**Background**

Recirculating chillers hold semiconductor tools at temperature with stepper-driven expansion valves. A chiller maker needs an interface circuit board unit for the electrical box. It drives the valves, reads the sensors and talks to the main controller.

**Goals**

- Drive four valves at once: 24 V, 180 ohms a winding, two windings on in each.
- Read four thermistors and four three-wire sensors.
- Read six field contacts and feed them 12 V at 0.4 A, isolated from the chiller's supply (functional isolation).
- Draw at most 40 W at 24 V and keep switching noise off the supply.
- Be exchanged whole in the field. On the bench, all circuits can be reached without unsoldering.

**Constraints**

- Volume: 2,000 a year. A middle-priced industrial product.
- Room: 200 mm wide, 170 mm deep, 85 mm high, with plugs but without leads. Mass at most 800 g.
- Supply 19 to 28 V DC; continuous duty; still air at 0 to 50 °C; chiller vibration.
- A 50 N downward push on any socket bends its board by less than 2 mm.
- Existing box, all M4: two screws 142 mm apart in a vertical front rail; two screws 142 mm apart in a flat rear rail, 136.5 mm behind the front rail's face, its top 7 mm above the front screws; one fixing in the left wall, 10.5 mm behind that face and 19 mm above the front screws. The wall is 19.5 mm left of the left front screw.
- Existing loom: valve plugs (2 x 3), serial (2 x 2) and contacts (2 x 6) at 4.2 mm pitch; supply (2 x 5) and sensors (rows of three and four) at 3.81 mm. Valve and sensor leads arrive at the front, the others from above at the rear.
- The maker assembles industrial electronics, with soldering lines, coil winding, sheet-metal work and light machining. Suppliers offer circuit boards, mouldings, castings, extrusions, cable, fasteners and catalogue components.

The designer's answer:

**What the chiller asks for**

1. **Power.** Eight windings are on at once: 8 x 24 V x 24 V / 180 ohms = 25.6 W. The field supply gives 12 V x 0.4 A = 4.8 W, or about 6 W at its input. Logic, drivers and losses take about 4 W. The total is 36 W, or 1.5 A at 24 V. I allow 1.7 A at 28 V.

2. **Forces.** The hard cases are hands on plugs and vibration. Rear plugs push straight down. Front plugs push level, but a hand can lean on them.

**Fitting the circuits into the box**

3. **Two boards, one above the other.** Each board is 150 x 124 mm. Side by side they need 300 mm of width, and end to end 248 mm of depth, against 200 and 170 mm. The upper board carries power, valves and field contacts; the lower carries sensors and processor. The processor and the contacts' isolators aren't in the model yet; their places must be drawn before release. The depth leaves 1.5 mm between the boards' rear edges and 9 mm washers on the rear rail's screws.

4. **Ports at 35 mm pitch.** A valve header is 23.8 mm wide over its screw ears, so four fit across the upper front edge. Four black sensor headers sit below them.

5. **A 20 mm gap.** The tallest sensor header is 17.0 mm high, and the ear screws' heads hang 2.4 mm below the upper board. That leaves 0.6 mm. An 18 mm gap would make them collide.

**Holding the stack and still opening it**

6. **Posts that hold the lower board by themselves.** Four bought M3 standoffs, nylon 9.5 mm across over a brass core, screw through the lower board. Their 6 mm studs pass 1.6 mm of board and enter the bracket's standoffs by 4.4 mm. Long screws through both boards would use fewer parts, but would release both boards together. Here four M3 and four M2.5 screws free the upper board alone.

7. **M3 x 10 stack screws.** Each passes a 3.1 mm cap floor and 1.6 mm of board, and engages 5.3 mm of a 6 mm thread. A 12 mm screw would bottom. At 0.14 N m the clamp is about 0.14 / (0.2 x 0.003) = 230 N. Over 16.6 mm² under the head that is 14 MPa on nylon, kept low against creep.

8. **Rests under the rear plugs.** Two nylon standoffs stand 15 mm either side of the twelve-way header's centre. The supply header is 23.5 mm from the corner post's line and has no rest.

9. **A plugged link.** A 3 x 10 shrouded header joins the boards without a loose cable. Its shroud reaches 3 mm beyond its pins, so it finds the socket first.

**Meeting three faces of the box**

10. **One folded bracket.** The front flange goes down to the front rail, the left flange up to the wall, and the deck lies on the rear rail. Separate brackets would need aligning at every exchange. It is 1.52 mm DC01 steel, about 360 g. At 2 mm it would add about 114 g and bring the unit to 814 g. The rear holes are 5.5 mm, so their play takes up bend scatter. Standoffs are clinched flush to keep the underside flat.

**Power without much heat**

11. **5 V by a step-down module.** A linear regulator would lose (28 - 5) V x 0.15 A = 3.5 W. Three extra holes accept a SIP-3 regulator as second source.

12. **Isolated 12 V by a small flyback converter.** A bought 5 W converter leaves only 0.2 W in hand; a larger one remains an option that I have not costed. Mine uses gapped E25 ferrite halves, 12 primary turns and 8 secondary turns. With a 0.4 mm total gap and a 6.1 A limit, flux is about 4π x 10⁻⁷ x 12 x 6.1 / 0.0004 = 0.23 T, under my 0.3 T limit. The primary is split either side of the secondary for close coupling. Windings and tape build up 4.5 mm in the former's 5 mm.

13. **A small sink for the switch.** It is a 16 x 25 mm length of finned aluminium. I allow 0.5 W. Over 23 cm² at 8 W/m²K the rise is 27 K, so about 77 °C in 50 °C air. That is an estimate to be tested, because air moves slowly in the narrow fin gaps.

14. **Valve transistors without sinks.** Eight PNP Darlingtons each feed one common. At 0.12 A and at most 1.7 V each loses 0.2 W, so they stand free.

15. **A common-mode choke at the inlet.** Each supply pole has 18 turns of 0.71 mm wire. The two load currents cancel in the core. Density is 1.5 / 0.396 = 3.8 A/mm².

16. **Valve drivers that cut off a short.** A coil shorted through would destroy a plain driver array and could start a fire. The resettable 3 A inlet fuse may trip only at about 6 A, and so can let about (6 - 1.7) A x 28 V = 120 W into the fault. So each valve has a DRV8803 four-channel driver, which shuts down by itself at about 2 to 4 A. A coil shorted in part can draw less than that, so each common also has its own resettable fuse. It trips at about 0.6 A, which limits a lasting fault to about 0.6 A x 28 V = 17 W. In hot air it still holds about 0.2 A, against 28 V / 180 ohms = 0.16 A.

**Making 2,000 a year**

- Bracket: laser-cut, two bends, powder coat. This asks for one thickness, an inside radius equal to it, and a 3.2 mm corner notch that clears the 3.04 mm outer bend radius. No press tool to pay for.
- Boards: FR4, 1.6 mm, etched, drilled and routed by a supplier; then reflow and wave soldering. Leaded parts are inserted from the top, except the link header, which hangs under the upper board and is soldered from above afterwards.
- Heat sink: sawn from an extrusion, drilled, tapped, black anodised. Its 2.1 mm fin gaps are wide for their 3.5 mm depth.
- Windings: wound on stock formers in whole turns per layer, taped, ends soldered round the pins, varnished.
- Bought: ferrites, formers, connectors, standoffs, caps, screws, module, semiconductors, capacitors, cable and ties.

**Assembly, from coils to plugs**

1. Wind the transformer and choke; fit their cores. Fit pins and switch to the heat sink.
2. Reflow the surface-mounted parts, valve drivers and their fuses included. Screw the valve headers to the upper board from below, insert the other leaded parts in both boards, then solder. The link header goes on last.
3. Screw the four pillars to the lower board.
4. Press six standoffs into the bracket from below.
5. Lay the lower board on them; screw in posts, with thread locker, and rests.
6. Plug on the upper board; drive the pillar screws, then the caps and stack screws, with weak thread locker.
7. Load firmware, test, fit plugs and tie on the lead markers.

**Check against the brief**

| Target | Verdict |
|---|---|
| Four valves at once | To be tested; 0.12 A a winding after driver drop |
| Eight sensors | Ports provided; readings to be tested |
| Six contacts, isolated 12 V at 0.4 A | To be tested, control loop included |
| Functional isolation | To be tested; 1.5 mm copper-free strip planned on the board, 0.2 mm tape in the transformer |
| 40 W at 24 V | Met by the budget: 36 W |
| Low supply noise | To be tested |
| Exchange and bench access | Bench access met: eight screws free the upper board. Exchange takes five M4 fixings, the left one by spanner if its head allows |
| 200 x 170 x 85 mm | Met: 175.5 x 151.6 x 76.7 mm with plugs |
| 800 g | Met: about 700 g |
| 19 to 28 V, 0 to 50 °C, continuous | To be tested; the 3 A inlet fuse should hold 2 A at 60 °C |
| Vibration | To be tested; the stack's metal threads are locked, the nylon rests are not |
| Under 2 mm at 50 N | Open; estimate 1.8 mm at a middle valve header, but 50 x 52.5² x 87.5² / (3 x 22,000 x 42.3 x 140) = 2.7 mm if the board's ends can turn. Needs a front post, then a test |
| Box fixings and loom | Loom met: connector pitches and rows match. Holes match as drawn, but the left one has 0.25 mm of play each way: work out the bend scatter or open it to 5.5 mm |
| Middle price | Not costed |

**Further points to settle before release**

- No post stands under the front edge between the corners, which saves parts. By the higher bending estimate, about 50 N x 0.6 / 2.7 = 11 N on the valve header second from the left brings its ear screws down on a black housing. So a fifth post must go in at the edge's middle, with a standoff below it and the upper board's 6 mm access hole cut to 3.2 mm, and the bending be worked out again.
- The left wall's fixing has a corner post 14 mm in front of it, so a straight driver cannot reach it. It needs a hexagon head or nut and a spanner, which the chiller maker has yet to confirm.
- The transformer's tape ends at the former's flanges, so isolation there also relies on enamel and varnish. If it fails its test, wider tape must be turned up at the flanges.
- The valve drivers and their fuses must be tested before release with a coil at 28 V, shorted through and then in part. Until then the fire risk from a shorted coil counts as open.
- The step-down module's pin order must be confirmed against its data sheet before boards are ordered.

design.py (build123d, millimetres) builds the pieces and their assembly, and ends with product, the parts list, where each made piece names the folder of its shop programs. Its other words: joins: how the copies of a body hold; order: each copy with the way it comes from, and how far; show: about six seconds of the product at work; stands: false if it is held, hung or bolted down; mounted: what a wall, door or bench holds; part_of: the larger machine; in_place: wound, tied or threaded where it sits; yearly: how many are made in a year; spec: the ratings, loads, sizes and flows of such a product; harnesses: wires and cables with their ends, holds and runs, cut to length. Part 1 of 2:

FILE: design.py
"""Thermo chiller interface: a valve driver board over a processor board, on a folded bracket."""
from itertools import pairwise
from math import copysign, sqrt

from build123d import *


# Bracket. x and y count from the boards' front left corner.
SHEET = BEND_R = 1.52
LEFT, RIGHT, FRONT, REAR = -15.5, 160, -8, 135
DECK_Z, FLANGE_H = 17.5, 20
RELIEF = 3.2  # corner notch between the two flanges
TAPER_L, TAPER_H = 46, 6
FIX_D, FIX_PITCH, FIX_Z = 4.5, 142, 9  # clearance for the cabinet's M4 screws
SIDE_FIX_Y, SIDE_FIX_Z = 4, 28
REAR_FIX_Y, REAR_FIX_D = 130, 5.5

# Stack
BOARD_W, BOARD_D, BOARD_T = 150, 124, 1.6
INSET, PILLAR_INSET = 5, 17
M3_CLEAR, M25_CLEAR = 3.2, 2.7
NOTCHES, NOTCH_R, NOTCH_PITCH = (11.5, 41.5, 71.5, 112.5), 1.8, 3  # in the upper board's left edge, two scallops each
SCALLOPS = [(0, y + side * NOTCH_PITCH / 2) for y in NOTCHES for side in (-1, 1)]
ACCESS_D = 6  # a driver reaches through it to the lower board's spare hole
FOOT_D, FOOT_L = 4.2, 8
POST_D, POST_H = 9.5, 20
HEX_FLATS, HEX_R, STUD_L, THREAD_L = 5.5, 0.5, 6, 6  # the brass core of a post, and the rests
CAP_D, CAP_H, CAP_FLOOR, CAP_RECESS = 10, 5.5, 3.1, 6
WASHER_T = 0.5
FOOT_Z = DECK_Z - SHEET
LOWER_Z = FOOT_Z + FOOT_L
LOWER_TOP = LOWER_Z + BOARD_T
UPPER_Z = LOWER_TOP + POST_H
TOP = UPPER_Z + BOARD_T
SIDES = (INSET, BOARD_W - INSET)
CORNERS = [(x, y) for y in (INSET, BOARD_D - INSET) for x in SIDES]
PILLARS = [(x, y) for y in (PILLAR_INSET, BOARD_D - PILLAR_INSET) for x in SIDES]
CONTACT_X = 48.5
RESTS = [(CONTACT_X + side * 15, BOARD_D - INSET) for side in (-1, 1)]
FEET = CORNERS + RESTS
FIX_X = [(BOARD_W + side * FIX_PITCH) / 2 for side in (-1, 1)]
CHANNEL_PITCH = 35
CHANNELS = [BOARD_W / 2 + (k - 1.5) * CHANNEL_PITCH for k in range(4)]
DRIVERS = [CHANNELS[0] + 3.3, *CHANNELS[1:]]  # the first stands clear of its screw
DRIVER_Y = 22
VALVE_FUSES = [(x + side * 4, 31) for x in DRIVERS for side in (-1, 1)]  # one for each common
TRANSISTORS = [CHANNELS[0] - 9.9, *(x - 11.4 for x in CHANNELS[1:])]
GRID = 2.54
TAIL = BOARD_T + 1.2  # leads below a part's seat
LEAD_PLAY = 0.3

# White connectors: Mini-Fit standard, 4.2 mm pitch, upright 5566 and angled 5569
MF_PITCH, MF_ROWS, MF_H, MF_L = 4.2, 5.5, 9.6, 12.8
MF_CELL, MF_KEY, MF_IN, MF_OUT = 3.7, 0.9, 9, 10.6
MF_PIN, MF_DRILL = 1.1, 1.8  # the angled header's pins are square down to their ends
VALVE_Y, MF_PIN_Y = 6.8, 1.1  # back of the angled headers, and their first row of leads behind it
RAMP_H, RAMP_L = 1.2, 3.4
EAR_X, EAR_Y, EAR_W, EAR_L, EAR_H = 8.7, -3.1, 5, 6.2, 5.6
EAR_WEB, EAR_POCKET, EAR_PILOT = 1.4, (2.8, 1), 2.3

# Black connectors: Dynamic D-3100 standard, 3.81 mm pitch; without keying ribs
DY_PITCH, DY_ENDS, DY_WALL, DY_IN = 3.81, 13.7, 1.2, 14
SENSOR_L, SENSOR_ROWS, SENSOR_SLOT, SENSOR_OUT = 22, 7.62, 7, 6
SENSOR_Y, SENSOR_PIN_Y = 12.8, 1.5  # back of the housings and first row of leads
SUPPLY_H, SUPPLY_ROWS, SUPPLY_SLOT, SUPPLY_OUT = 21.5, 5.08, 10.8, 7
LOCK_D, LOCK_OUT, LOCK_Y = 2.7, 4.5, -9  # soldered board locks beyond the end pins

# Board link, 3 x 10 at 2.54 mm, shrouded and keyed
LINK_W, LINK_L = 3 * GRID, 10 * GRID
LINK_SOCKET_H, LINK_IN, LINK_PIN = 8.5, 5, 0.7
SHROUD_H, SHROUD_WALL, SHROUD_PLAY = 19.5, 1, 0.15
LINK_KEY, LINK_LEAD_IN = (2, 1), 0.5
LINK_Y, PEG_D, PEG_PITCH = 87.5, 1, LINK_L + GRID  # two pegs locate the header in the upper board

# Transformer on a pair of E25 cores
E_W, E_H, E_T, E_WINDOW, E_BACK, E_GAP = 25.4, 9.5, 6.4, 19, 3.1, 0.2
E_Z = 0.4
FORMER_WALL, FORMER_PLAY, FORMER_W = 0.9, 0.1, 18.4
TUBE_W, TUBE_R = E_T + 2 * (FORMER_PLAY + FORMER_WALL), 1.7
COIL_Z = E_Z + E_BACK + FORMER_PLAY + FORMER_WALL
COIL_H = 2 * (E_Z + E_H - COIL_Z)
TAPE_T, PRIMARY_T, SECONDARY_T = 0.2, 1.1, 1.7
LAYERS = {
    "Transformer winding": PRIMARY_T, "Inner tape": TAPE_T, "Secondary winding": SECONDARY_T,
    "Outer tape": TAPE_T, "Outer winding": PRIMARY_T, "Coil tape": TAPE_T}
FORMER_ROW, FORMER_PITCH, FORMER_SLOT = 7.5, 4, 1.6  # four pins a side, and open slots for the wire ends
END_D, WRAP_D, WRAP_H, WRAP_Z = 1, 2, 1.6, 2.2

# Common-mode choke on a pair of U cores
U_L, U_H, U_T, U_BAR = 11, 12.8, 4, 2.6
SPOOL_D, SPOOL_HUB, SPOOL_Z = 13.5, 7, 15
SPOOL_L = 2 * (U_L - U_BAR) - 0.2
SECTION_W, SECTION_D, SECTIONS = 2.4, 12, (2.3, 5.3)
CHOKE_WIRE = 0.71
CROSSING_Z = -(SECTION_D + SPOOL_HUB) / 4
CHOKE_BASE_W, CHOKE_BASE_D, CHOKE_BASE_H = 20, 16, SPOOL_Z + U_BAR / 2 - U_H
CHOKE_PIN_X, CHOKE_PIN_Y, CHOKE_PIN_TOP = 7.5, 5, 9

# Heat sink and TO-220 cases
SINK_W, SINK_H, SINK_WEB, SINK_FIN, SINK_CHEEK, FIN_T, FINS = 16, 25, 3.5, 3.5, 4.5, 1.5, 5
TO_W, TO_H, TO_T, TO_BODY, TO_LIFT, TO_HOLE_Z = 10, 15.6, 4.5, 9.2, 4.5, 17.3
TO_BACK, TO_TAB, TOF_TAB = 2.9, 1.3, 2.7  # leads to back face; bare and insulated tab

# Step-down module
MODULE_W, MODULE_D, MODULE_H = 26, 25.5, 16
MODULE_SKIRT, MODULE_LIFT, MODULE_FOOT, MODULE_WALL, MODULE_WALL_W = 5, 3, 2.5, 1.2, 17.4
MODULE_CASE, MODULE_DECK = 20.6, 9.5  # the shoulders round the foot of its coil
MODULE_CORE_W, MODULE_CORE_T, MODULE_CORE_TOP, MODULE_BAR = 19.6, 5.4, 17.8, 2.5
MODULE_FORMER, MODULE_FLANGE, MODULE_LUG = (14, 17.4), 1, 1.3
MODULE_WINDOW = MODULE_CORE_TOP - MODULE_BAR - MODULE_DECK
MODULE_END_D, MODULE_END_PITCH, MODULE_END_Y = 1.2, 4.2, -7.5
SECOND_SOURCE = [(0, GRID), (0, 0), (0, -GRID)]  # three more lands, so that a SIP-3 regulator fits in its place

CANS = {  # diameter, height, lead pitch
    "Output capacitor": (12.5, 29.5, 5), "Bulk capacitor": (12.5, 25.5, 5), "Input capacitor": (10, 21.5, 5),
    "Rail capacitor": (8, 16, 3.5), "Small capacitor": (5, 11.5, 2), "Logic capacitor": (5, 11.5, 2)}
DISCS = {"Snubber capacitor": (9.5, 2.4), "Fuse": (11, 3.6)}  # diameter, thickness
RESISTOR_D, RESISTOR_L, RESISTOR_PITCH = 3.8, 11.5, 5

# Marker ties on the leads
TIE_W, TIE_T, TIE_HEAD_W, TIE_HEAD_H, FLAG_L, FLAG_H = 2.5, 0.8, 4.6, 4.2, 20, 9
SERIAL_TAG = Pos(16.1, 81.3, TOP + 15) * Rot(0, 0, 4) * Rot(17, 9, 0)
CONTACT_TAG = Pos(56.1, 80.6, TOP + 8.5) * Rot(30, -17, 0)
SUPPLY_TAG = Pos(131.5, 146, TOP + 33) * Rot(0, 0, 150) * Rot(20, -84, 0)


def grid(columns, pitch, rows=1, row_pitch=0, y=0):
    """Pin places in the order of their numbers, row by row from the front, or from the rear if row_pitch is negative."""
    return [((i - (columns - 1) / 2) * pitch, y + (j - (rows - 1) / 2) * row_pitch) for j in range(rows) for i in range(columns)]


LEADS = {  # diameter, places
    "Valve header": (MF_PIN, grid(3, -MF_PITCH, 2, MF_ROWS, MF_PIN_Y + MF_ROWS / 2)),  # Mini-Fit: circuit 1 is at +x
    "Serial header": (MF_PIN, grid(2, -MF_PITCH, 2, MF_ROWS)),
    "Contact header": (MF_PIN, grid(6, -MF_PITCH, 2, MF_ROWS)),
    "Supply header": (1, grid(5, DY_PITCH, 2, SUPPLY_ROWS)),
    "Probe header": (1, grid(4, DY_PITCH, y=SENSOR_PIN_Y)),
    "Sensor header": (1, grid(3, DY_PITCH, 2, DY_PITCH, SENSOR_PIN_Y + DY_PITCH / 2)),
    "Link socket": (LINK_PIN, grid(3, GRID, 10, GRID)),
    "Link header": (LINK_PIN, grid(3, GRID, 10, GRID)),
    "Transformer bobbin": (0.8, grid(2, 2 * FORMER_ROW, 4, FORMER_PITCH)),
    "Choke base": (0.7, grid(2, 2 * CHOKE_PIN_X, 2, 2 * CHOKE_PIN_Y)),
    "Module": (0.8, grid(3, -4, y=-10.5)),
    "Controller": (0.5, grid(9, GRID)),
    "Resistor": (0.7, [(0, 0), (-RESISTOR_PITCH, 0)]),
    "Sink pin": (1.5, [(0, 0)]),
    "Transistor": (0.8, grid(1, 0, 3, -GRID)),  # TO-220: with the back toward +x, pin 1 is at +y
    "Switch FET": (0.8, grid(1, 0, 3, -GRID)),
    "Rectifier": (0.8, grid(1, 0, 2, -2 * GRID)),
    **{name: (0.5, grid(1, 0, 2, pitch)) for name, (_, _, pitch) in CANS.items()},
    **{name: (0.6, grid(2, 5)) for name in DISCS}}
DRILLS = {**{name: d + LEAD_PLAY for name, (d, _) in LEADS.items()}, "Valve header": MF_DRILL}
LOCKS = {name: grid(2, (columns - 1) * DY_PITCH + 2 * LOCK_OUT, y=y)
         for name, columns, y in (("Supply header", 5, 0), ("Probe header", 4, LOCK_Y), ("Sensor header", 3, LOCK_Y))}

SINK_X, SINK_Y = 90, 73  # the face that takes the switch
SINK_PINS = [(-SINK_WEB / 2, y) for y in (-5, 5)]  # solder pins
SINK_PIN_IN, SINK_PIN_DEPTH, SINK_PIN_HOLE = 4, 4.5, 1.4
LINK_AT = (INSET, LINK_Y, 0)
UPPER = {  # x, y and angle of each leaded part
    "Valve header": [(x, VALVE_Y, 0) for x in CHANNELS],
    "Serial header": [(23.5, 116, 0)], "Contact header": [(CONTACT_X, 116, 0)], "Supply header": [(121.5, 116.2, 0)],
    "Link header": [LINK_AT],
    "Transistor": [(x, y, 0) for x in TRANSISTORS for y in (13.7, 25.2)],
    "Resistor": [(8.5, 11.5, 0), (8, 26.5, 0), (38.2, 9.5, 0), (38.2, 13.8, 0), (70, 11.5, 0), (74, 19.5, -90), (106.2, 9.5, 0), (106.2, 13.8, 0)],
    "Transformer bobbin": [(67.6, 67, 0)], "Choke base": [(133, 87.5, 0)], "Module": [(131.5, 59, 0)],
    "Controller": [(88.3, 52, 0)], "Switch FET": [(SINK_X + TO_BACK, SINK_Y, 180)], "Rectifier": [(51.3, 69.5, 0)],
    "Sink pin": [(SINK_X + x, SINK_Y + y, 0) for x, y in SINK_PINS],
    "Output capacitor": [(42.8, 70.5, 0)], "Bulk capacitor": [(101.8, 84, 0), (115, 80.5, 0)],
    "Input capacitor": [(112, 67, 90)], "Rail capacitor": [(112.3, 50.5, 90)],
    "Small capacitor": [(57.5, 46.5, 0), (83.2, 60.5, 90)], "Logic capacitor": [(83.6, 94.5, 0)],
    "Snubber capacitor": [(98.7, 69, 90)], "Fuse": [(118.5, 102, 0)]}
LOWER = {
    "Probe header": [(x + DY_PITCH / 2, SENSOR_Y, 0) for x in CHANNELS[::2]],
    "Sensor header": [(CHANNELS[1], SENSOR_Y, 0), (CHANNELS[3] - DY_PITCH / 2, SENSOR_Y, 0)],
    "Link socket": [LINK_AT]}
EARS = [(x + side * EAR_X, y + EAR_Y) for x, y, _ in UPPER["Valve header"] for side in (-1, 1)]
STACK_HOLES = [(M3_CLEAR, CORNERS), (M25_CLEAR, PILLARS)]
UPPER_HOLES = [*STACK_HOLES, (ACCESS_D, [(BOARD_W / 2, INSET)]), (M3_CLEAR, EARS),
               (PEG_D + LEAD_PLAY, [(INSET, LINK_Y + side * PEG_PITCH / 2) for side in (-1, 1)])]
LOWER_HOLES = [*STACK_HOLES, (M3_CLEAR, [(BOARD_W / 2, INSET), *RESTS])]

UP = (Align.CENTER, Align.CENTER, Align.MIN)
DOWN = (Align.CENTER, Align.CENTER, Align.MAX)


def make_bracket():
    outer_r = BEND_R + SHEET
    with BuildPart() as bracket:
        with BuildSketch(Plane.XZ.offset(-REAR)) as side:  # deck and left flange
            with Locations((LEFT, DECK_Z - SHEET)):
                Rectangle(RIGHT - LEFT, FLANGE_H, align=Align.MIN)
            fillet(side.vertices().sort_by_distance((LEFT, 0, 0))[0], outer_r)
            with Locations((LEFT + SHEET, DECK_Z)):
                RectangleRounded(2 * RIGHT, 2 * FLANGE_H, BEND_R, align=Align.MIN, mode=Mode.SUBTRACT)
        extrude(amount=REAR - FRONT - RELIEF)
        with BuildSketch(Plane.YZ.offset(LEFT + RELIEF)) as front:  # front flange
            with Locations((FRONT, 0)):
                Rectangle(RELIEF, DECK_Z, align=Align.MIN)
            fillet(front.vertices().sort_by_distance((FRONT, DECK_Z, 0))[0], outer_r)
            with Locations((FRONT + SHEET, DECK_Z - SHEET)):
                RectangleRounded(DECK_Z, 2 * DECK_Z, BEND_R, align=(Align.MIN, Align.MAX), mode=Mode.SUBTRACT)
        extrude(amount=RIGHT - LEFT - RELIEF)
        with BuildSketch(Plane.XZ.offset(-FRONT)):
            Polygon((LEFT + RELIEF, 0), (LEFT + RELIEF + TAPER_L, 0), (LEFT + RELIEF, TAPER_H), align=None)
            with Locations([(x, FIX_Z) for x in FIX_X]):
                Circle(FIX_D / 2)
        extrude(amount=-SHEET, mode=Mode.SUBTRACT)
        with BuildSketch(Plane.YZ.offset(LEFT)), Locations((SIDE_FIX_Y, SIDE_FIX_Z)):
            Circle(FIX_D / 2)
        extrude(amount=SHEET, mode=Mode.SUBTRACT)
        with Locations(FEET):
            Hole(FOOT_D / 2)
        with Locations([(x, REAR_FIX_Y) for x in FIX_X]):
            Hole(REAR_FIX_D / 2)
    return bracket.part


def board_outline(scallops):
    with BuildSketch() as outline:
        Rectangle(BOARD_W, BOARD_D, align=Align.MIN)
        for place in scallops:
            with Locations(place):
                Circle(NOTCH_R, mode=Mode.SUBTRACT)
    return outline.sketch


def make_board(holes, parts, scallops=()):
    with BuildPart() as board:
        with BuildSketch():
            add(board_outline(scallops))
            for d, places in holes:
                with Locations(places):
                    Circle(d / 2, mode=Mode.SUBTRACT)
            for name in parts:
                with Locations(seats(name, 0)), Locations(LEADS[name][1]):
                    Circle(DRILLS[name] / 2, mode=Mode.SUBTRACT)
                if name in LOCKS:
                    with Locations(seats(name, 0)), Locations(LOCKS[name]):
                        Circle((LOCK_D + LEAD_PLAY) / 2, mode=Mode.SUBTRACT)
        extrude(amount=BOARD_T)
    return board.part


def make_upper_board():
    with BuildPart() as board:
        add(make_board(UPPER_HOLES, UPPER, SCALLOPS))
        with Locations(seats("Module", 0)), Locations(SECOND_SOURCE):
            Hole(DRILLS["Module"] / 2)
    return board.part


def make_lower_board():
    return make_board(LOWER_HOLES, LOWER)


def make_heat_sink():
    with BuildPart() as sink:
        with BuildSketch() as section:
            Rectangle(SINK_WEB, SINK_W, align=(Align.MAX, Align.CENTER))
            with GridLocations(0, (SINK_W - FIN_T) / (FINS - 1), 1, FINS):
                Rectangle(SINK_WEB + SINK_FIN, FIN_T, align=(Align.MAX, Align.CENTER))
            with GridLocations(0, SINK_W - FIN_T, 1, 2):
                Rectangle(SINK_CHEEK, FIN_T, align=(Align.MIN, Align.CENTER))
            fillet(section.vertices(), 0.4)
        extrude(amount=SINK_H)
        with Locations(Plane.YZ * Pos(0, TO_HOLE_Z)):
            Hole(1.5)  # M3
        with Locations(SINK_PINS):
            Cylinder(SINK_PIN_HOLE / 2, SINK_PIN_DEPTH, align=UP, mode=Mode.SUBTRACT)
    return sink.part


def under(name):
    """The build of the transformer's layers inside this one."""
    return sum(list(LAYERS.values())[:list(LAYERS).index(name)])


def layer(name):
    with BuildPart() as shell:
        with BuildSketch(Plane.XY.offset(COIL_Z)):
            for build, mode in ((under(name) + LAYERS[name], Mode.ADD), (under(name), Mode.SUBTRACT)):
                RectangleRounded(TUBE_W + 2 * build, TUBE_W + 2 * build, TUBE_R + build, mode=mode)
        extrude(amount=COIL_H)
    return shell.part


def wire_end(d, start, pin, pin_d):
    """A winding's end: down from start, across, and round a pin; pin is the top of the wrap."""
    level = pin[2] - WRAP_H / 2
    with BuildPart() as end:
        with BuildLine() as path:
            FilletPolyline(start, (*start[:2], level), (*pin[:2], level), radius=0.7)
        with BuildSketch(Plane(start)):
            Circle(d / 2)
        sweep(path=path.line)
        with Locations(pin):
            Cylinder(WRAP_D / 2, WRAP_H, align=DOWN)
            Cylinder(pin_d / 2, WRAP_H, align=DOWN, mode=Mode.SUBTRACT)
    return end.part


def winding(name, pin_x, pin_y):
    corner, middle = TUBE_W / 2 - TUBE_R, TUBE_R + under(name) + LAYERS[name] / 2
    x = copysign(corner + sqrt(middle**2 - (FORMER_PITCH - corner)**2), pin_x)
    with BuildPart() as coil:
        add(layer(name))
        for side in (-1, 1):
            add(wire_end(END_D, (x, side * FORMER_PITCH, COIL_Z), (pin_x, side * pin_y, WRAP_Z), LEADS["Transformer bobbin"][0]))
    return coil.part


def make_transformer_winding():
    return winding("Transformer winding", FORMER_ROW, FORMER_PITCH / 2)


def make_inner_tape():
    return layer("Inner tape")


def make_secondary_winding():
    return winding("Secondary winding", -FORMER_ROW, 1.5 * FORMER_PITCH)


def make_outer_tape():
    return layer("Outer tape")


def make_outer_winding():
    return winding("Outer winding", FORMER_ROW, 1.5 * FORMER_PITCH)


def make_coil_tape():
    return layer("Coil tape")


def make_core_tape():
    with BuildPart() as tape:
        with BuildSketch(Plane.YZ):
            RectangleRounded(E_W + 2 * TAPE_T, 2 * (E_H + TAPE_T), TAPE_T)
            Rectangle(E_W, 2 * E_H, mode=Mode.SUBTRACT)
        extrude(amount=E_T / 2, both=True)
    return tape.part


def make_choke_winding():
    """One pole: two sections of one wire."""
    with BuildPart() as pole:
        with BuildSketch(*[Plane.YZ.offset(x) for x in SECTIONS]):
            Circle(SECTION_D / 2)
            Circle(SPOOL_HUB / 2, mode=Mode.SUBTRACT)
        extrude(amount=SECTION_W / 2, both=True)
        with BuildSketch(Plane.YZ.offset(SECTIONS[0])), Locations((0, CROSSING_Z)):
            Circle(CHOKE_WIRE / 2)
        extrude(amount=SECTIONS[1] - SECTIONS[0])
        for x, y in zip(SECTIONS, (CHOKE_PIN_Y, -CHOKE_PIN_Y)):
            add(wire_end(CHOKE_WIRE, (x, y, 0), (CHOKE_PIN_X, y, CHOKE_PIN_TOP - SPOOL_Z - 0.5), LEADS["Choke base"][0]))
    return pole.part


# Bought parts. Those on a board have their origin on its face.

def make_post():
    with BuildPart() as post:
        Cylinder(POST_D / 2, POST_H, align=UP)
        with BuildSketch() as core:  # its brass core
            RegularPolygon(HEX_FLATS / 2, 6, major_radius=False, rotation=30)
            fillet(core.vertices(), HEX_R)
        extrude(amount=POST_H, mode=Mode.SUBTRACT)
    return post.part


def make_cap():
    with BuildPart() as cap:
        Cylinder(CAP_D / 2, CAP_H, align=UP)
        with Locations((0, 0, CAP_H)):
            CounterBoreHole(M3_CLEAR / 2, CAP_RECESS / 2, CAP_H - CAP_FLOOR)
        fillet(cap.faces().sort_by(Axis.Z)[-1].edges(), 0.5)
    return cap.part


def make_e_core():
    with BuildPart() as core:
        Box(E_T, E_W, E_H, align=UP)
        with Locations((0, 0, E_BACK)):
            Box(E_T, E_WINDOW, E_H, align=UP, mode=Mode.SUBTRACT)
        Box(E_T, E_T, E_H - E_GAP, align=UP)  # gapped centre leg
    return core.part


def make_u_core():
    with BuildPart() as core:
        with BuildSketch(Plane.XZ):
            Rectangle(U_L, U_H, align=(Align.MIN, Align.CENTER))
            Rectangle(U_L - U_BAR, U_H - 2 * U_BAR, align=(Align.MIN, Align.CENTER), mode=Mode.SUBTRACT)
        extrude(amount=U_T / 2, both=True)
        fillet(core.edges().filter_by(Axis.Y).group_by(Axis.X)[-1], 1)
    return core.part


def leads(name, height=0.5, shoulder=0):
    """A part's leads, from their cropped ends up to height; a shoulder sets the part off the board."""
    d, places = LEADS[name]
    with BuildPart() as wires, Locations(places):
        with Locations((0, 0, -TAIL)):
            Cylinder(d / 2, TAIL + height, align=UP)
        if shoulder:
            Cylinder(shoulder / 2, height, align=UP)
    return wires.part


def board_locks(name):
    with BuildPart() as legs, Locations(LOCKS[name]):
        Cylinder(LOCK_D / 2, TAIL, align=DOWN)
        with Locations((0, 0, -0.5)):
            Box(0.7, LOCK_D + 1, TAIL, align=DOWN, mode=Mode.SUBTRACT)
    return legs.part


def bent_lead(d, foot, height, to, radius=1, square=False):
    """A lead that rises from its hole at foot and turns level to end above to."""
    with BuildPart() as lead:
        with BuildLine() as path:
            FilletPolyline((*foot, -TAIL), (*foot, height), (*to, height), radius=radius)
        with BuildSketch(Plane((*foot, -TAIL))):
            if square:
                Rectangle(d, d)
            else:
                Circle(d / 2)
        sweep(path=path.line)
    return lead.part


def make_transformer_bobbin():
    with BuildPart() as bobbin:
        Box(FORMER_W, FORMER_W, 2 * E_H, align=UP)
        with BuildSketch(Plane.XY.offset(COIL_Z)):
            Rectangle(FORMER_W, FORMER_W)
            RectangleRounded(TUBE_W, TUBE_W, TUBE_R, mode=Mode.SUBTRACT)
        extrude(amount=COIL_H, mode=Mode.SUBTRACT)
        with BuildSketch(Plane.YZ), Locations((0, E_Z + E_H)):  # room for the cores
            Rectangle(E_W, E_W)
            Rectangle(E_W, COIL_H + 2 * FORMER_WALL, mode=Mode.SUBTRACT)
            Rectangle(E_T + 2 * FORMER_PLAY, E_W)
        extrude(amount=E_T / 2 + FORMER_PLAY, both=True, mode=Mode.SUBTRACT)
        with Locations((0, 0, COIL_Z + COIL_H)), GridLocations(FORMER_W, 6.5, 2, 2):  # wire slots
            Box(3, 1.5, E_H, align=UP, mode=Mode.SUBTRACT)
        Box(FORMER_W, 4 * FORMER_PITCH, WRAP_Z, align=UP, mode=Mode.SUBTRACT)  # it stands on four feet, clear of the wraps
        with GridLocations(FORMER_W, 2 * FORMER_PITCH, 2, 2):
            Box(FORMER_W - E_T - 2 * FORMER_PLAY, FORMER_SLOT, COIL_Z, align=UP, mode=Mode.SUBTRACT)
        add(leads("Transformer bobbin", WRAP_Z))
    return bobbin.part


def make_choke_bobbin():
    with BuildPart() as bobbin:
        with Locations(Plane.YZ):
            Cylinder(SPOOL_D / 2, SPOOL_L)
            with Locations([(0, 0, side * x) for x in SECTIONS for side in (-1, 1)]):
                Cylinder(SPOOL_D, SECTION_W, mode=Mode.SUBTRACT)
            with Locations([(0, -SPOOL_D / 2, side * sum(SECTIONS) / 2) for side in (-1, 1)]):  # the wire crosses here
                Box(1.5, SPOOL_D, SECTION_W, mode=Mode.SUBTRACT)
            with Locations([(0, 0, x) for x in (-7.3, 0, 7.3)]):  # creepage grooves
                Cylinder(SPOOL_D, 0.5, mode=Mode.SUBTRACT)
            Cylinder(SPOOL_HUB / 2, SPOOL_L)
        with BuildSketch(Plane.YZ.offset(SPOOL_L / 2)), PolarLocations(SPOOL_D / 2, 16):  # teeth for the winder
            Circle(0.7)
        extrude(amount=-1, mode=Mode.SUBTRACT)
        Box(SPOOL_L, U_T + 0.1, U_BAR + 0.1, mode=Mode.SUBTRACT)
    return bobbin.part


def make_choke_base():
    with BuildPart() as base:
        Box(CHOKE_BASE_W, CHOKE_BASE_D, CHOKE_BASE_H + U_BAR, align=UP)
        chamfer(base.edges().filter_by(Axis.Z), 1)
        with Locations((0, 0, CHOKE_BASE_H)):
            Box(2 * U_L, U_T + 0.2, U_BAR, align=UP, mode=Mode.SUBTRACT)
        with GridLocations(0, CHOKE_BASE_D - 1, 1, 2):  # upstands between the two poles
            Box(5, 1, SPOOL_Z - 2, align=UP)
        add(leads("Choke base", CHOKE_PIN_TOP))
    return base.part


def make_module():
    """The frame: two walls on rounded skirts, and the case between them."""
    with BuildPart() as module:
        with BuildSketch(Plane.XZ) as front:
            Rectangle(MODULE_W, MODULE_SKIRT, align=UP[1:])
            Rectangle(MODULE_WALL_W, MODULE_H, align=UP[1:])
            fillet(front.vertices().group_by(Axis.Y)[1], 2)
            fillet(front.vertices().group_by(Axis.Y)[-1], 0.8)
            Rectangle(MODULE_W - 2 * MODULE_FOOT, MODULE_LIFT, align=UP[1:], mode=Mode.SUBTRACT)
        extrude(amount=MODULE_D / 2, both=True)
        with Locations((0, 0, MODULE_SKIRT)):
            Box(MODULE_W, MODULE_D - 2 * MODULE_WALL, MODULE_H, align=UP, mode=Mode.SUBTRACT)
        with BuildSketch(Plane.XY.offset(MODULE_SKIRT)):
            RectangleRounded(MODULE_CASE, MODULE_CASE, 2.5)
            Rectangle(MODULE_CASE, MODULE_CORE_T, mode=Mode.SUBTRACT)
        extrude(amount=MODULE_DECK - MODULE_SKIRT)
        add(leads("Module", MODULE_LIFT))
    return module.part


def make_module_core():
    with BuildPart() as core:
        with Locations((0, 0, MODULE_SKIRT)):
            Box(MODULE_CORE_W, MODULE_CORE_T, MODULE_CORE_TOP - MODULE_SKIRT, align=UP)
        with Locations((0, 0, MODULE_DECK)), GridLocations(MODULE_CORE_W / 2, 0, 2, 1):
            Box(MODULE_CORE_W / 2 - 2 * MODULE_BAR, MODULE_CORE_T, MODULE_WINDOW, align=UP, mode=Mode.SUBTRACT)
    return core.part


def make_module_tape():
    with BuildPart() as tape, Locations((0, 0, MODULE_SKIRT)):
        Box(MODULE_CORE_W + 2 * TAPE_T, MODULE_CORE_T, MODULE_CORE_TOP + TAPE_T - MODULE_SKIRT, align=UP)
        fillet(tape.edges().filter_by(Axis.Y).group_by(Axis.Z)[-1], TAPE_T)
        Box(MODULE_CORE_W, MODULE_CORE_T, MODULE_CORE_TOP - MODULE_SKIRT, align=UP, mode=Mode.SUBTRACT)
    return tape.part


def make_module_coil():
    """Its two ends rise through the front slots of the former."""
    with BuildPart() as coil:
        with BuildSketch(Plane.XY.offset(MODULE_DECK)):
            RectangleRounded(*(side - MODULE_FLANGE for side in MODULE_FORMER), 3)
            Rectangle(2 * (MODULE_BAR + MODULE_FLANGE), MODULE_CORE_T + 2 * MODULE_FLANGE, mode=Mode.SUBTRACT)
        extrude(amount=MODULE_WINDOW - MODULE_FLANGE)
        with Locations((0, MODULE_END_Y, MODULE_DECK + MODULE_WINDOW - MODULE_FLANGE)), GridLocations(MODULE_END_PITCH, 0, 2, 1):
            Cylinder(MODULE_END_D / 2, MODULE_FLANGE + MODULE_LUG, align=UP)
    return coil.part


def make_module_former():
    """With the wrap round its coil. Wire slots part the top flange into three lugs at each side of the core."""
    width, depth = MODULE_FORMER
    with BuildPart() as former:
        with BuildSketch(Plane.XY.offset(MODULE_DECK)):
            RectangleRounded(width, depth, 3.5)
        extrude(amount=MODULE_WINDOW)
        flange = Plane.XY.offset(MODULE_DECK + MODULE_WINDOW - MODULE_FLANGE)
        with Locations(flange):
            Box(width, depth, MODULE_FLANGE + MODULE_LUG, align=UP)
            with GridLocations(MODULE_END_PITCH, depth, 2, 2):
                Box(MODULE_END_D + 0.2, 8, MODULE_H, align=UP, mode=Mode.SUBTRACT)
        with BuildSketch(flange.offset(MODULE_FLANGE)):
            Polygon((2, 4.7), (5, 6.2), (5, depth), (2, depth), align=None)
            mirror(about=Plane.YZ)
            mirror(about=Plane.XZ)
            Rectangle(width, MODULE_CORE_T)
        extrude(amount=MODULE_LUG, dir=(0, 0, 1), mode=Mode.SUBTRACT)
        add([make_module_core(), make_module_coil()], mode=Mode.SUBTRACT)
    return former.part


def cells(columns, size):
    """The keying of a white connector: half of the cells have their lower corners cut."""
    with BuildSketch() as pattern:
        for k, place in enumerate(grid(columns, -MF_PITCH, 2, MF_PITCH)):
            row, column = divmod(k, columns)
            with Locations(place):
                Rectangle(size, size)
            if (column % 4 in (1, 2)) != row:
                chamfer(pattern.vertices(Select.LAST).group_by(Axis.Y)[0], MF_KEY)
    return pattern.sketch


def white_housing(columns):
    """Mouth toward +z, latch ramp toward +y."""
    with BuildPart() as housing:
        Box((columns - 2) * MF_PITCH + MF_H, MF_H, MF_L, align=UP)
        floor = Pos(0, 0, MF_L - MF_IN - 0.5)
        extrude(floor * cells(columns, MF_CELL), MF_L, dir=(0, 0, 1), mode=Mode.SUBTRACT)
        with Locations(floor), GridLocations(MF_PITCH, MF_PITCH, columns, 2):
            Box(MF_PIN, MF_PIN, 7, align=UP)
        with BuildSketch(Plane.YZ), Locations((MF_H / 2, MF_L - 1)):
            Polygon((0, 0), (0, -RAMP_L), (RAMP_H, -RAMP_L), (RAMP_H, 0.8 - RAMP_L), align=None)
        extrude(amount=1.7, both=True)
    return housing.part


def make_white_header(name, columns):
    with BuildPart() as header:
        add(white_housing(columns))
        add(leads(name))
    return header.part


LAID = Pos(0, 0, MF_H / 2) * Rot(90, 0, 0)  # a white housing on its side, mouth to the front


def make_valve_header():
    d, places = LEADS["Valve header"]
    with BuildPart() as header:
        add(LAID * white_housing(3))
        with Locations((0, EAR_Y)):
            with GridLocations(MF_H + MF_PITCH + EAR_W, 0, 2, 1):
                Box(EAR_W, EAR_L, EAR_H, align=UP)
            with GridLocations(2 * EAR_X, 0, 2, 1):
                Hole(EAR_PILOT / 2)
                with Locations([(0, (EAR_POCKET[1] - EAR_L) / 2, z) for z in (0, (EAR_H + EAR_WEB) / 2)]):
                    Box(*EAR_POCKET, (EAR_H - EAR_WEB) / 2, align=UP, mode=Mode.SUBTRACT)
        with Locations((0, -(MF_L + EAR_L) / 2, (MF_H - MF_PITCH) / 2)), GridLocations(MF_H + MF_PITCH, 0, 2, 1):  # side ribs
            Box(1, MF_L - EAR_L, 1.2)
        for k, (x, y) in enumerate(places):
            add(bent_lead(d, (x, y), (MF_H - MF_PITCH) / 2 + k // 3 * MF_PITCH, (x, -1), square=True))
    return header.part


def make_white_plug(columns):
    """In the frame of its housing."""
    width = (columns - 2) * MF_PITCH + MF_H
    with BuildPart() as plug:
        extrude(Pos(0, 0, MF_L) * cells(columns, MF_CELL - 0.2), MF_IN, dir=(0, 0, -1))
        with Locations((0, 0, MF_L)):
            Box(width - 0.4, MF_H - 0.4, MF_OUT, align=UP)
            with Locations((0, 0, MF_OUT)):
                Box(width, MF_H, 1.2, align=DOWN)
            with GridLocations(MF_PITCH, MF_PITCH, columns, 2):
                Box(MF_PIN, MF_PIN, MF_IN, align=DOWN, mode=Mode.SUBTRACT)
                with Locations((0, 0, 3)):
                    Box(3.4, 3.4, MF_OUT, align=UP, mode=Mode.SUBTRACT)
        with BuildSketch(Plane.YZ), Locations((MF_H / 2, MF_L - 1 - RAMP_L)):  # rocking latch; its hook catches 0.7
            Polygon((0.5, 0), (0.5, -0.6), (1.8, -2.6), (2.5, -2.6), (2.5, 10), (3.4, 11.5), (3.4, 13), (2.2, 13), (1.4, 10),
                    (1.4, 7.4), (-0.3, 7.4), (-0.3, 6.4), (1.4, 6.4), (1.4, 0), align=None)
        extrude(amount=1.9, both=True)
    return plug.part


def black_width(columns):
    return (columns - 1) * DY_PITCH + DY_ENDS


def black_housing(columns, length, slot, slots=1, rows=1):
    """Mouths toward +z, with a latch pocket inside each end wall."""
    width = black_width(columns)
    with BuildPart() as housing:
        Box(width, slot + (slots - 1) * SENSOR_ROWS + 2 * DY_WALL, length, align=UP)
        fillet(housing.edges().filter_by(Axis.Z), 0.6)
        with Locations((0, 0, length - DY_IN)), GridLocations(0, SENSOR_ROWS, 1, slots):
            Box(width - 2 * DY_WALL, slot, DY_IN, align=UP, mode=Mode.SUBTRACT)
            Box(width - DY_WALL, 3.4, DY_IN - 2, align=UP, mode=Mode.SUBTRACT)
            with GridLocations(DY_PITCH, SUPPLY_ROWS, columns, rows):
                Box(0.6, 1.6, 9, align=UP)
    return housing.part


def make_supply_header():
    with BuildPart() as header:
        add(black_housing(5, SUPPLY_H, SUPPLY_SLOT, rows=2))
        add(leads("Supply header"))
        add(board_locks("Supply header"))
    return header.part


def slot_z(k):
    return DY_WALL + SENSOR_SLOT / 2 + k * SENSOR_ROWS


def make_black_header(name, columns, slots):
    d, places = LEADS[name]
    with BuildPart() as header:
        add(Pos(0, 0, slot_z((slots - 1) / 2)) * Rot(90, 0, 0) * black_housing(columns, SENSOR_L, SENSOR_SLOT, slots))
        add(board_locks(name))
        for k, (x, y) in enumerate(places):
            add(bent_lead(d, (x, y), slot_z(k // columns), (x, -1)))
    return header.part


def make_black_plug(columns, slot, out, rows=1):
    """Origin in the header's mouth."""
    edge = black_width(columns) / 2 - DY_WALL - 0.1
    with BuildPart() as plug:
        with BuildSketch(Plane.XZ):  # squeeze latches; their barbs catch 0.5
            with Locations((edge, 0)):
                Polygon((-4, -DY_IN), (0, -DY_IN), (0, -5), (0.6, -2.5), (0.6, -2), (0, -2), (0, 0.5), (2.6, out - 2.5), (2.6, out),
                        (1, out), (1, out - 2), (-1, 1), (-1, 2 - DY_IN), (-4, 2 - DY_IN), align=None)
            mirror(about=Plane.YZ)
        extrude(amount=1.6, both=True)
        with Locations((0, 0, -DY_IN)):
            Box(columns * DY_PITCH + 1, slot - 0.2, DY_IN + out, align=UP)
        with BuildSketch(*[Plane.XZ.offset(side * (slot / 2 - 0.6)) for side in (-1, 1)]):  # latch guards
            Polygon((-edge, 0), (edge, 0), (edge + 1.2, out - 2), (edge + 1.2, out), (-edge - 1.2, out), (-edge - 1.2, out - 2), align=None)
        extrude(amount=0.5, both=True)
        with GridLocations(DY_PITCH, SUPPLY_ROWS, columns, rows):
            Box(3.1, 4, out, align=UP, mode=Mode.SUBTRACT)
            with Locations((0, 0, -DY_IN)):
                Box(0.6, 1.6, 10, align=UP, mode=Mode.SUBTRACT)
    return plug.part


def make_link_header():
    """The shroud finds the socket 3 mm before the pins do."""
    w, l = LINK_W + 2 * SHROUD_PLAY, LINK_L + 2 * SHROUD_PLAY
    with BuildPart() as header:
        Box(w + 2 * SHROUD_WALL, l + 2 * SHROUD_WALL, SHROUD_H, align=UP)
        with Locations((0, 0, GRID)):
            Box(w, l, SHROUD_H, align=UP, mode=Mode.SUBTRACT)
        chamfer(header.faces().sort_by(Axis.Z)[-1].inner_wires()[0].edges(), LINK_LEAD_IN)
        with Locations((GRID / 2, l / 2)):
            Box(*LINK_KEY, SHROUD_H - 1, align=UP)
        with GridLocations(0, PEG_PITCH, 1, 2):
            Box(GRID, GRID, GRID, align=UP)
            Cylinder(PEG_D / 2, BOARD_T / 2, align=DOWN)
        add(leads("Link header", POST_H - LINK_SOCKET_H + LINK_IN))
    return header.part


def make_link_socket():
    with BuildPart() as socket:
        Box(LINK_W, LINK_L, LINK_SOCKET_H, align=UP)
        chamfer(socket.edges().group_by(Axis.Z)[-1], LINK_LEAD_IN)
        with Locations((GRID / 2, -LINK_L / 2)):  # keyway
            Box(LINK_KEY[0] + 2 * SHROUD_PLAY, LINK_KEY[1], LINK_SOCKET_H, align=UP, mode=Mode.SUBTRACT)
        with Locations((0, 0, LINK_SOCKET_H)), Locations(LEADS["Link socket"][1]):
            CounterSinkHole(LINK_PIN / 2, LINK_PIN, LINK_IN + 1)
        add(leads("Link socket"))
    return socket.part


def make_transistor():
    """The epoxy body of a TO-220 case; the back is toward +x."""
    with BuildPart() as body:
        with Locations((TO_BACK - (TO_T + TO_TAB) / 2, 0, TO_LIFT)):
            Box(TO_T - TO_TAB, TO_W, TO_BODY, align=UP)
        chamfer(body.edges().group_by(Axis.X)[0], 0.3)
        add(leads("Transistor", TO_LIFT, 1.4))
    return body.part


def make_transistor_tab(thickness=TO_TAB):
    with BuildPart() as tab:
        with BuildSketch(Plane.YZ.offset(TO_BACK)) as outline:
            with Locations((0, TO_LIFT + TO_H / 2)):
                Rectangle(TO_W, TO_H)
            chamfer(outline.vertices().group_by(Axis.Y)[-1], 0.8)
            with Locations((0, TO_HOLE_Z)):
                Circle(M3_CLEAR / 2, mode=Mode.SUBTRACT)
        extrude(amount=-thickness)
    return tab.part


def make_insulated_case(name):
    """TO-220F."""
    with BuildPart() as case:
        add(make_transistor_tab(TOF_TAB))
        with Locations((TO_BACK - TO_T / 2, 0, TO_LIFT)):
            Box(TO_T, TO_W, TO_BODY, align=UP)
        add(leads(name, TO_LIFT, 1.4))
    return case.part


def make_controller():
    with BuildPart() as chip:
        with Locations((0, 0, 2.2)):
            Box(23.4, 3, 6.3, align=UP)
        chamfer(chip.edges().filter_by(Axis.X), 0.4)
        add(leads("Controller", 2.2, 1.1))
    return chip.part


def make_valve_driver():
    """SO-20, wide; it lies on the board."""
    with BuildPart() as chip:
        with Locations((0, 0, 0.2)):
            Box(12.8, 7.5, 2.3, align=UP)
        with GridLocations(1.27, 8, 10, 2):
            Box(0.4, 1, 1.3, align=UP)
        with GridLocations(1.27, 9.4, 10, 2):
            Box(0.4, 0.9, 0.25, align=UP)
    return chip.part


def make_valve_fuse():
    with BuildPart() as fuse:
        Box(4.5, 3.2, 0.9, align=UP)
    return fuse.part


def make_can(name):
    """The aluminium can of an electrolytic capacitor, with its vent."""
    d, h, _ = CANS[name]
    with BuildPart() as can:
        Cylinder(d / 2 - 0.5, h - 0.3, align=UP)
        with Locations((0, 0, h - 0.3)), PolarLocations(d / 6, 3, 90):
            Box(d / 3, 0.3, 0.3, mode=Mode.SUBTRACT)
        add(leads(name))
    return can.part


def make_sleeve(name):
    """The insulating sleeve that is shrunk over the can and its rim."""
    d, h, _ = CANS[name]
    with BuildPart() as sleeve:
        Cylinder(d / 2, h, align=UP)
        fillet(sleeve.edges().sort_by(Axis.Z)[-1], 0.6)
        with Locations((0, 0, 2.5)):
            Torus(d / 2 + 0.75, 1, mode=Mode.SUBTRACT)
        Cylinder(d / 2 - 0.5, h - 0.3, align=UP, mode=Mode.SUBTRACT)
        Hole(0.35 * d)
    return sleeve.part


def make_disc(name):
    d, t = DISCS[name]
    with BuildPart() as disc:
        with Locations(Plane.XZ * Pos(0, 2 + d / 2)):
            Cylinder(d / 2, t)
        fillet(disc.edges().filter_by(GeomType.CIRCLE), 0.45 * t)
        add(leads(name, 2 + d / 2, 1.2))
    return disc.part


def make_resistor():
    d, (_, far) = LEADS["Resistor"]
    with BuildPart() as resistor:
        Cylinder(RESISTOR_D / 2 - 0.2, RESISTOR_L, align=UP)
        with Locations((0, 0, 0), (0, 0, RESISTOR_L - 3)):  # end caps
            Cylinder(RESISTOR_D / 2, 3, align=UP)
        fillet(resistor.edges().group_by(Axis.Z)[0] + resistor.edges().group_by(Axis.Z)[-1], 1)
        for foot in ((0, 0), far):
            add(bent_lead(d, foot, RESISTOR_L + 1.5, (-RESISTOR_PITCH / 2, 0), 2.3))
    return resistor.part


def make_sink_pin():
    return leads("Sink pin", SINK_PIN_IN)


def make_marker(d):
    """A marker tie, drawn shut round a bundle along y; its head stands out toward +x, and its flag rises from the head's foot."""
    with BuildPart() as marker:
        with BuildSketch(Plane.YZ.offset(d / 2 + TIE_T / 2)):
            RectangleRounded(TIE_HEAD_W, TIE_HEAD_W, 1.2)
        extrude(amount=TIE_HEAD_H - TIE_T / 2, taper=3)
        with Locations((d / 2 + TIE_HEAD_H, 0, 0)):  # the strap is cut off in the head's slot
            Box(2 * TIE_T, TIE_W, TIE_T, mode=Mode.SUBTRACT)
        with BuildSketch(Plane.YZ.offset(d / 2 + TIE_T / 2)):
            with Locations((0, (TIE_HEAD_W + FLAG_H) / 2)):
                RectangleRounded(FLAG_L, FLAG_H, 0.8)
            Rectangle(TIE_W, TIE_HEAD_W, align=UP[1:])
        extrude(amount=TIE_T)
        with BuildSketch(Plane.XZ):
            Circle(d / 2 + TIE_T)
            Circle(d / 2, mode=Mode.SUBTRACT)
        extrude(amount=TIE_W / 2, both=True)
    return marker.part


def make_screw(d, length, head_d, head_h):
    """ISO 7045."""
    with BuildPart() as screw:
        Cylinder(head_d / 2, head_h, align=UP)
        fillet(screw.edges().sort_by(Axis.Z)[-1], head_h / 2)
        for turn in (0, 90):
            with BuildSketch(Plane.XZ.rotated((0, 0, turn))), Locations((0, head_h)):
                Polygon((-d / 2, 0), (-d / 8, -d / 2), (d / 8, -d / 2), (d / 2, 0), align=None)
            extrude(amount=d / 9, both=True, mode=Mode.SUBTRACT)
        Cylinder(d / 2, length, align=DOWN)
    return screw.part


def make_hexagon(d, flats, height, depth=None, stud=0):
    """A standoff."""
    with BuildPart() as hexagon:
        with BuildSketch() as bar:
            RegularPolygon(flats / 2, 6, major_radius=False, rotation=30)
            fillet(bar.vertices(), HEX_R)
        extrude(amount=height)
        with Locations((0, 0, height)):
            Hole(d / 2, depth)
        if stud:
            Cylinder(d / 2, stud, align=DOWN)
    return hexagon.part


def make_foot():
    with BuildPart() as foot:
        Cylinder(FOOT_D / 2, FOOT_L, align=UP)
        Hole(1.5)  # M3
    return foot.part


def make_washer():
    with BuildPart() as washer:
        Cylinder(3, WASHER_T, align=UP)
        Hole(M25_CLEAR / 2)
    return washer.part


def make_ear_screw():
    with BuildPart() as screw:
        add(make_screw(2.9, 7.2, 5.5, 2.4))
        with Locations((0, 0, -7.2)):
            Cone(0.3, 1.45, 2.3, align=DOWN)
    return screw.part


def seats(name, z=None):
    """Where the copies of a leaded part stand."""
    face = TOP if name in UPPER else LOWER_TOP
    return [Location((x, y, face if z is None else z), angle) for x, y, angle in {**UPPER, **LOWER}[name]]


def seated(name, piece):
    return [at * piece for at in seats(name)]


def placed(points, z, piece):
    return [Pos(x, y, z) * piece for x, y in points]

OVER = Rot(180, 0, 0)
TRANSFORMER, CHOKE = seats("Transformer bobbin")[0], seats("Choke base")[0]
SUPPLY_MOUTH = seats("Supply header")[0] * Pos(0, 0, SUPPLY_H)
SENSOR_MOUTHS = [at * Pos(0, -SENSOR_L, slot_z(k)) * Rot(90, 0, 0) for at in seats("Sensor header") for k in (0, 1)]

if __name__ == "__main__":
    e_core, u_core, pole = make_e_core(), make_u_core(), make_choke_winding()
    washer, pillar_screw = make_washer(), make_screw(2.5, 6, 5, 2.1)
    studded = make_hexagon(3, HEX_FLATS, POST_H, THREAD_L, STUD_L)
    sensor_plug = make_black_plug(3, SENSOR_SLOT, SENSOR_OUT)
    assembly = Compound(children=[
        make_bracket(),  # Bracket-1
        *placed(FEET, FOOT_Z, make_foot()),  # Standoff
        Pos(0, 0, LOWER_Z) * make_lower_board(),  # Lower board-1
        Pos(0, 0, UPPER_Z) * make_upper_board(),  # Upper board-1
        *placed(CORNERS, LOWER_TOP, make_post()),  # Post
        *placed(CORNERS, LOWER_TOP, studded),  # Post core
        *placed(RESTS, LOWER_TOP, studded),  # Rest
        *placed(CORNERS, TOP, make_cap()),  # Cap
        *placed(CORNERS, TOP + CAP_FLOOR, make_screw(3, 10, 5.6, 2.4)),  # Stack screw
        *placed(PILLARS, LOWER_TOP, make_hexagon(2.5, 5, POST_H)),  # Pillar
        *placed(PILLARS, TOP, washer),  # Washer
        *placed(PILLARS, LOWER_Z, OVER * washer),  # Washer
        *placed(PILLARS, TOP + WASHER_T, pillar_screw),  # Pillar screw
        *placed(PILLARS, LOWER_Z - WASHER_T, OVER * pillar_screw),  # Pillar screw
        *seated("Link header", Pos(0, 0, -BOARD_T) * OVER * make_link_header()),  # Link header
        *seated("Link socket", make_link_socket()),  # Link socket
        *seated("Probe header", make_black_header("Probe header", 4, 1)),  # Probe header
        *seated("Sensor header", make_black_header("Sensor header", 3, 2)),  # Sensor header
        *[at * sensor_plug for at in SENSOR_MOUTHS],  # Sensor plug
        *seated("Valve header", make_valve_header()),  # Valve header
        *placed(EARS, UPPER_Z, OVER * make_ear_screw()),  # Ear screw
        seats("Valve header")[0] * LAID * make_white_plug(3),  # Valve plug-1
        *seated("Serial header", make_white_header("Serial header", 2)),  # Serial header
        *seated("Serial header", make_white_plug(2)),  # Serial plug
        *seated("Contact header", make_white_header("Contact header", 6)),  # Contact header
        *seated("Contact header", make_white_plug(6)),  # Contact plug
        *seated("Supply header", make_supply_header()),  # Supply header
        SUPPLY_MOUTH * make_black_plug(5, SUPPLY_SLOT, SUPPLY_OUT, 2),  # Supply plug-1
        TRANSFORMER * make_transformer_bobbin(),  # Transformer bobbin-1
        TRANSFORMER * make_transformer_winding(),  # Transformer winding-1
        TRANSFORMER * make_inner_tape(),  # Inner tape-1
        TRANSFORMER * make_secondary_winding(),  # Secondary winding-1
        TRANSFORMER * make_outer_tape(),  # Outer tape-1
        TRANSFORMER * make_outer_winding(),  # Outer winding-1
        TRANSFORMER * make_coil_tape(),  # Coil tape-1
        TRANSFORMER * Pos(0, 0, E_Z) * e_core,  # E core-1
        TRANSFORMER * Pos(0, 0, E_Z + 2 * E_H) * OVER * e_core,  # E core-2
        TRANSFORMER * Pos(0, 0, E_Z + E_H) * make_core_tape(),  # Core tape-1
        CHOKE * make_choke_base(),  # Choke base-1
        CHOKE * Pos(0, 0, SPOOL_Z) * make_choke_bobbin(),  # Choke bobbin-1
        *[CHOKE * Location((0, 0, SPOOL_Z), turn) * pole for turn in (0, 180)],  # Choke winding
        *[CHOKE * Location((0, 0, CHOKE_BASE_H + U_H / 2), turn) * u_core for turn in (0, 180)],  # U core
        *seated("Module", make_module()),  # Module
        *seated("Module", make_module_core()),  # Module core
        *seated("Module", make_module_tape()),  # Module tape
        *seated("Module", make_module_former()),  # Module former
        *seated("Module", make_module_coil()),  # Module coil
        Pos(SINK_X, SINK_Y, TOP) * make_heat_sink(),  # Heat sink-1
        *seated("Sink pin", make_sink_pin()),  # Sink pin
        *seated("Switch FET", make_insulated_case("Switch FET")),  # Switch FET
        Pos(SINK_X + TOF_TAB, SINK_Y, TOP + TO_HOLE_Z) * Rot(0, 90, 0) * make_screw(3, 8, 5.6, 2.4),  # Sink screw-1
        *seated("Rectifier", make_insulated_case("Rectifier")),  # Rectifier
        *seated("Controller", make_controller()),  # Controller
        *seated("Transistor", make_transistor()),  # Transistor
        *seated("Transistor", make_transistor_tab()),  # Transistor tab
        *placed([(x, DRIVER_Y) for x in DRIVERS], TOP, make_valve_driver()),  # Valve driver
        *placed(VALVE_FUSES, TOP, make_valve_fuse()),  # Valve fuse
        *seated("Resistor", make_resistor()),  # Resistor
        *seated("Snubber capacitor", make_disc("Snubber capacitor")),  # Snubber capacitor
        *seated("Fuse", make_disc("Fuse")),  # Fuse
        *seated("Output capacitor", make_can("Output capacitor")),  # Output capacitor
        *seated("Output capacitor", make_sleeve("Output capacitor")),  # Output capacitor sleeve
        *seated("Bulk capacitor", make_can("Bulk capacitor")),  # Bulk capacitor
        *seated("Bulk capacitor", make_sleeve("Bulk capacitor")),  # Bulk capacitor sleeve
        *seated("Input capacitor", make_can("Input capacitor")),  # Input capacitor
        *seated("Input capacitor", make_sleeve("Input capacitor")),  # Input capacitor sleeve
        *seated("Rail capacitor", make_can("Rail capacitor")),  # Rail capacitor
        *seated("Rail capacitor", make_sleeve("Rail capacitor")),  # Rail capacitor sleeve
        *seated("Small capacitor", make_can("Small capacitor")),  # Small capacitor
        *seated("Small capacitor", make_sleeve("Small capacitor")),  # Small capacitor sleeve
        *seated("Logic capacitor", make_can("Logic capacitor")),  # Logic capacitor
        *seated("Logic capacitor", make_sleeve("Logic capacitor")),  # Logic capacitor sleeve
        SERIAL_TAG * make_marker(4.1),  # Serial tag-1
        CONTACT_TAG * make_marker(3.5),  # Contact tag-1
        SUPPLY_TAG * make_marker(4.8),  # Supply tag-1
    ])


def copies(name, count=None, first=1):
    return [f"{name}-{first + k}" for k in range(count or len(seats(name)))]


def put(names, way=(0, 0, 1), travel=40):
    return {"put": [names] if isinstance(names, str) else names, "from": way, "travel": travel}


def bought(name, material, finish, grams, **more):
    return {"bought": name, "material": material, "finish": finish, "grams": grams, **more}


def thread(male, d, pitch, z0, z1):
    return {"male": male, "d": d, "pitch": pitch, "from": [0, 0, z0], "to": [0, 0, z1]}


def above(x, y, height):
    return [x, y, TOP + height]


def plug_end(port, kind, back, places, plug=1, header=1):
    """Where wires leave the cells in the back of a plug."""
    return {"on": f"{port} header-{header}", "drawn": f"{port} plug-{plug}", "by": kind, "at": back.position, "out": back.z_axis.direction,
            "row": (copysign(1, places[1][0] - places[0][0]), 0, 0),
            "pins": {str(k): (back * Pos(cell)).position for k, cell in enumerate(places, 1)}}


def tag_hold(port, place):
    return {"tag": {"by": f"{port} tag-1", "at": place.position, "along": place.y_axis.direction}}


def cut_end(at, out):
    return {"by": "open", "at": at, "out": out}


WHITE_BACK = Pos(0, 0, MF_L + MF_OUT)
SERIAL_CORES = [("GND", 2, "black"), ("RX", 1, "white"), ("TX", 4, "red")]
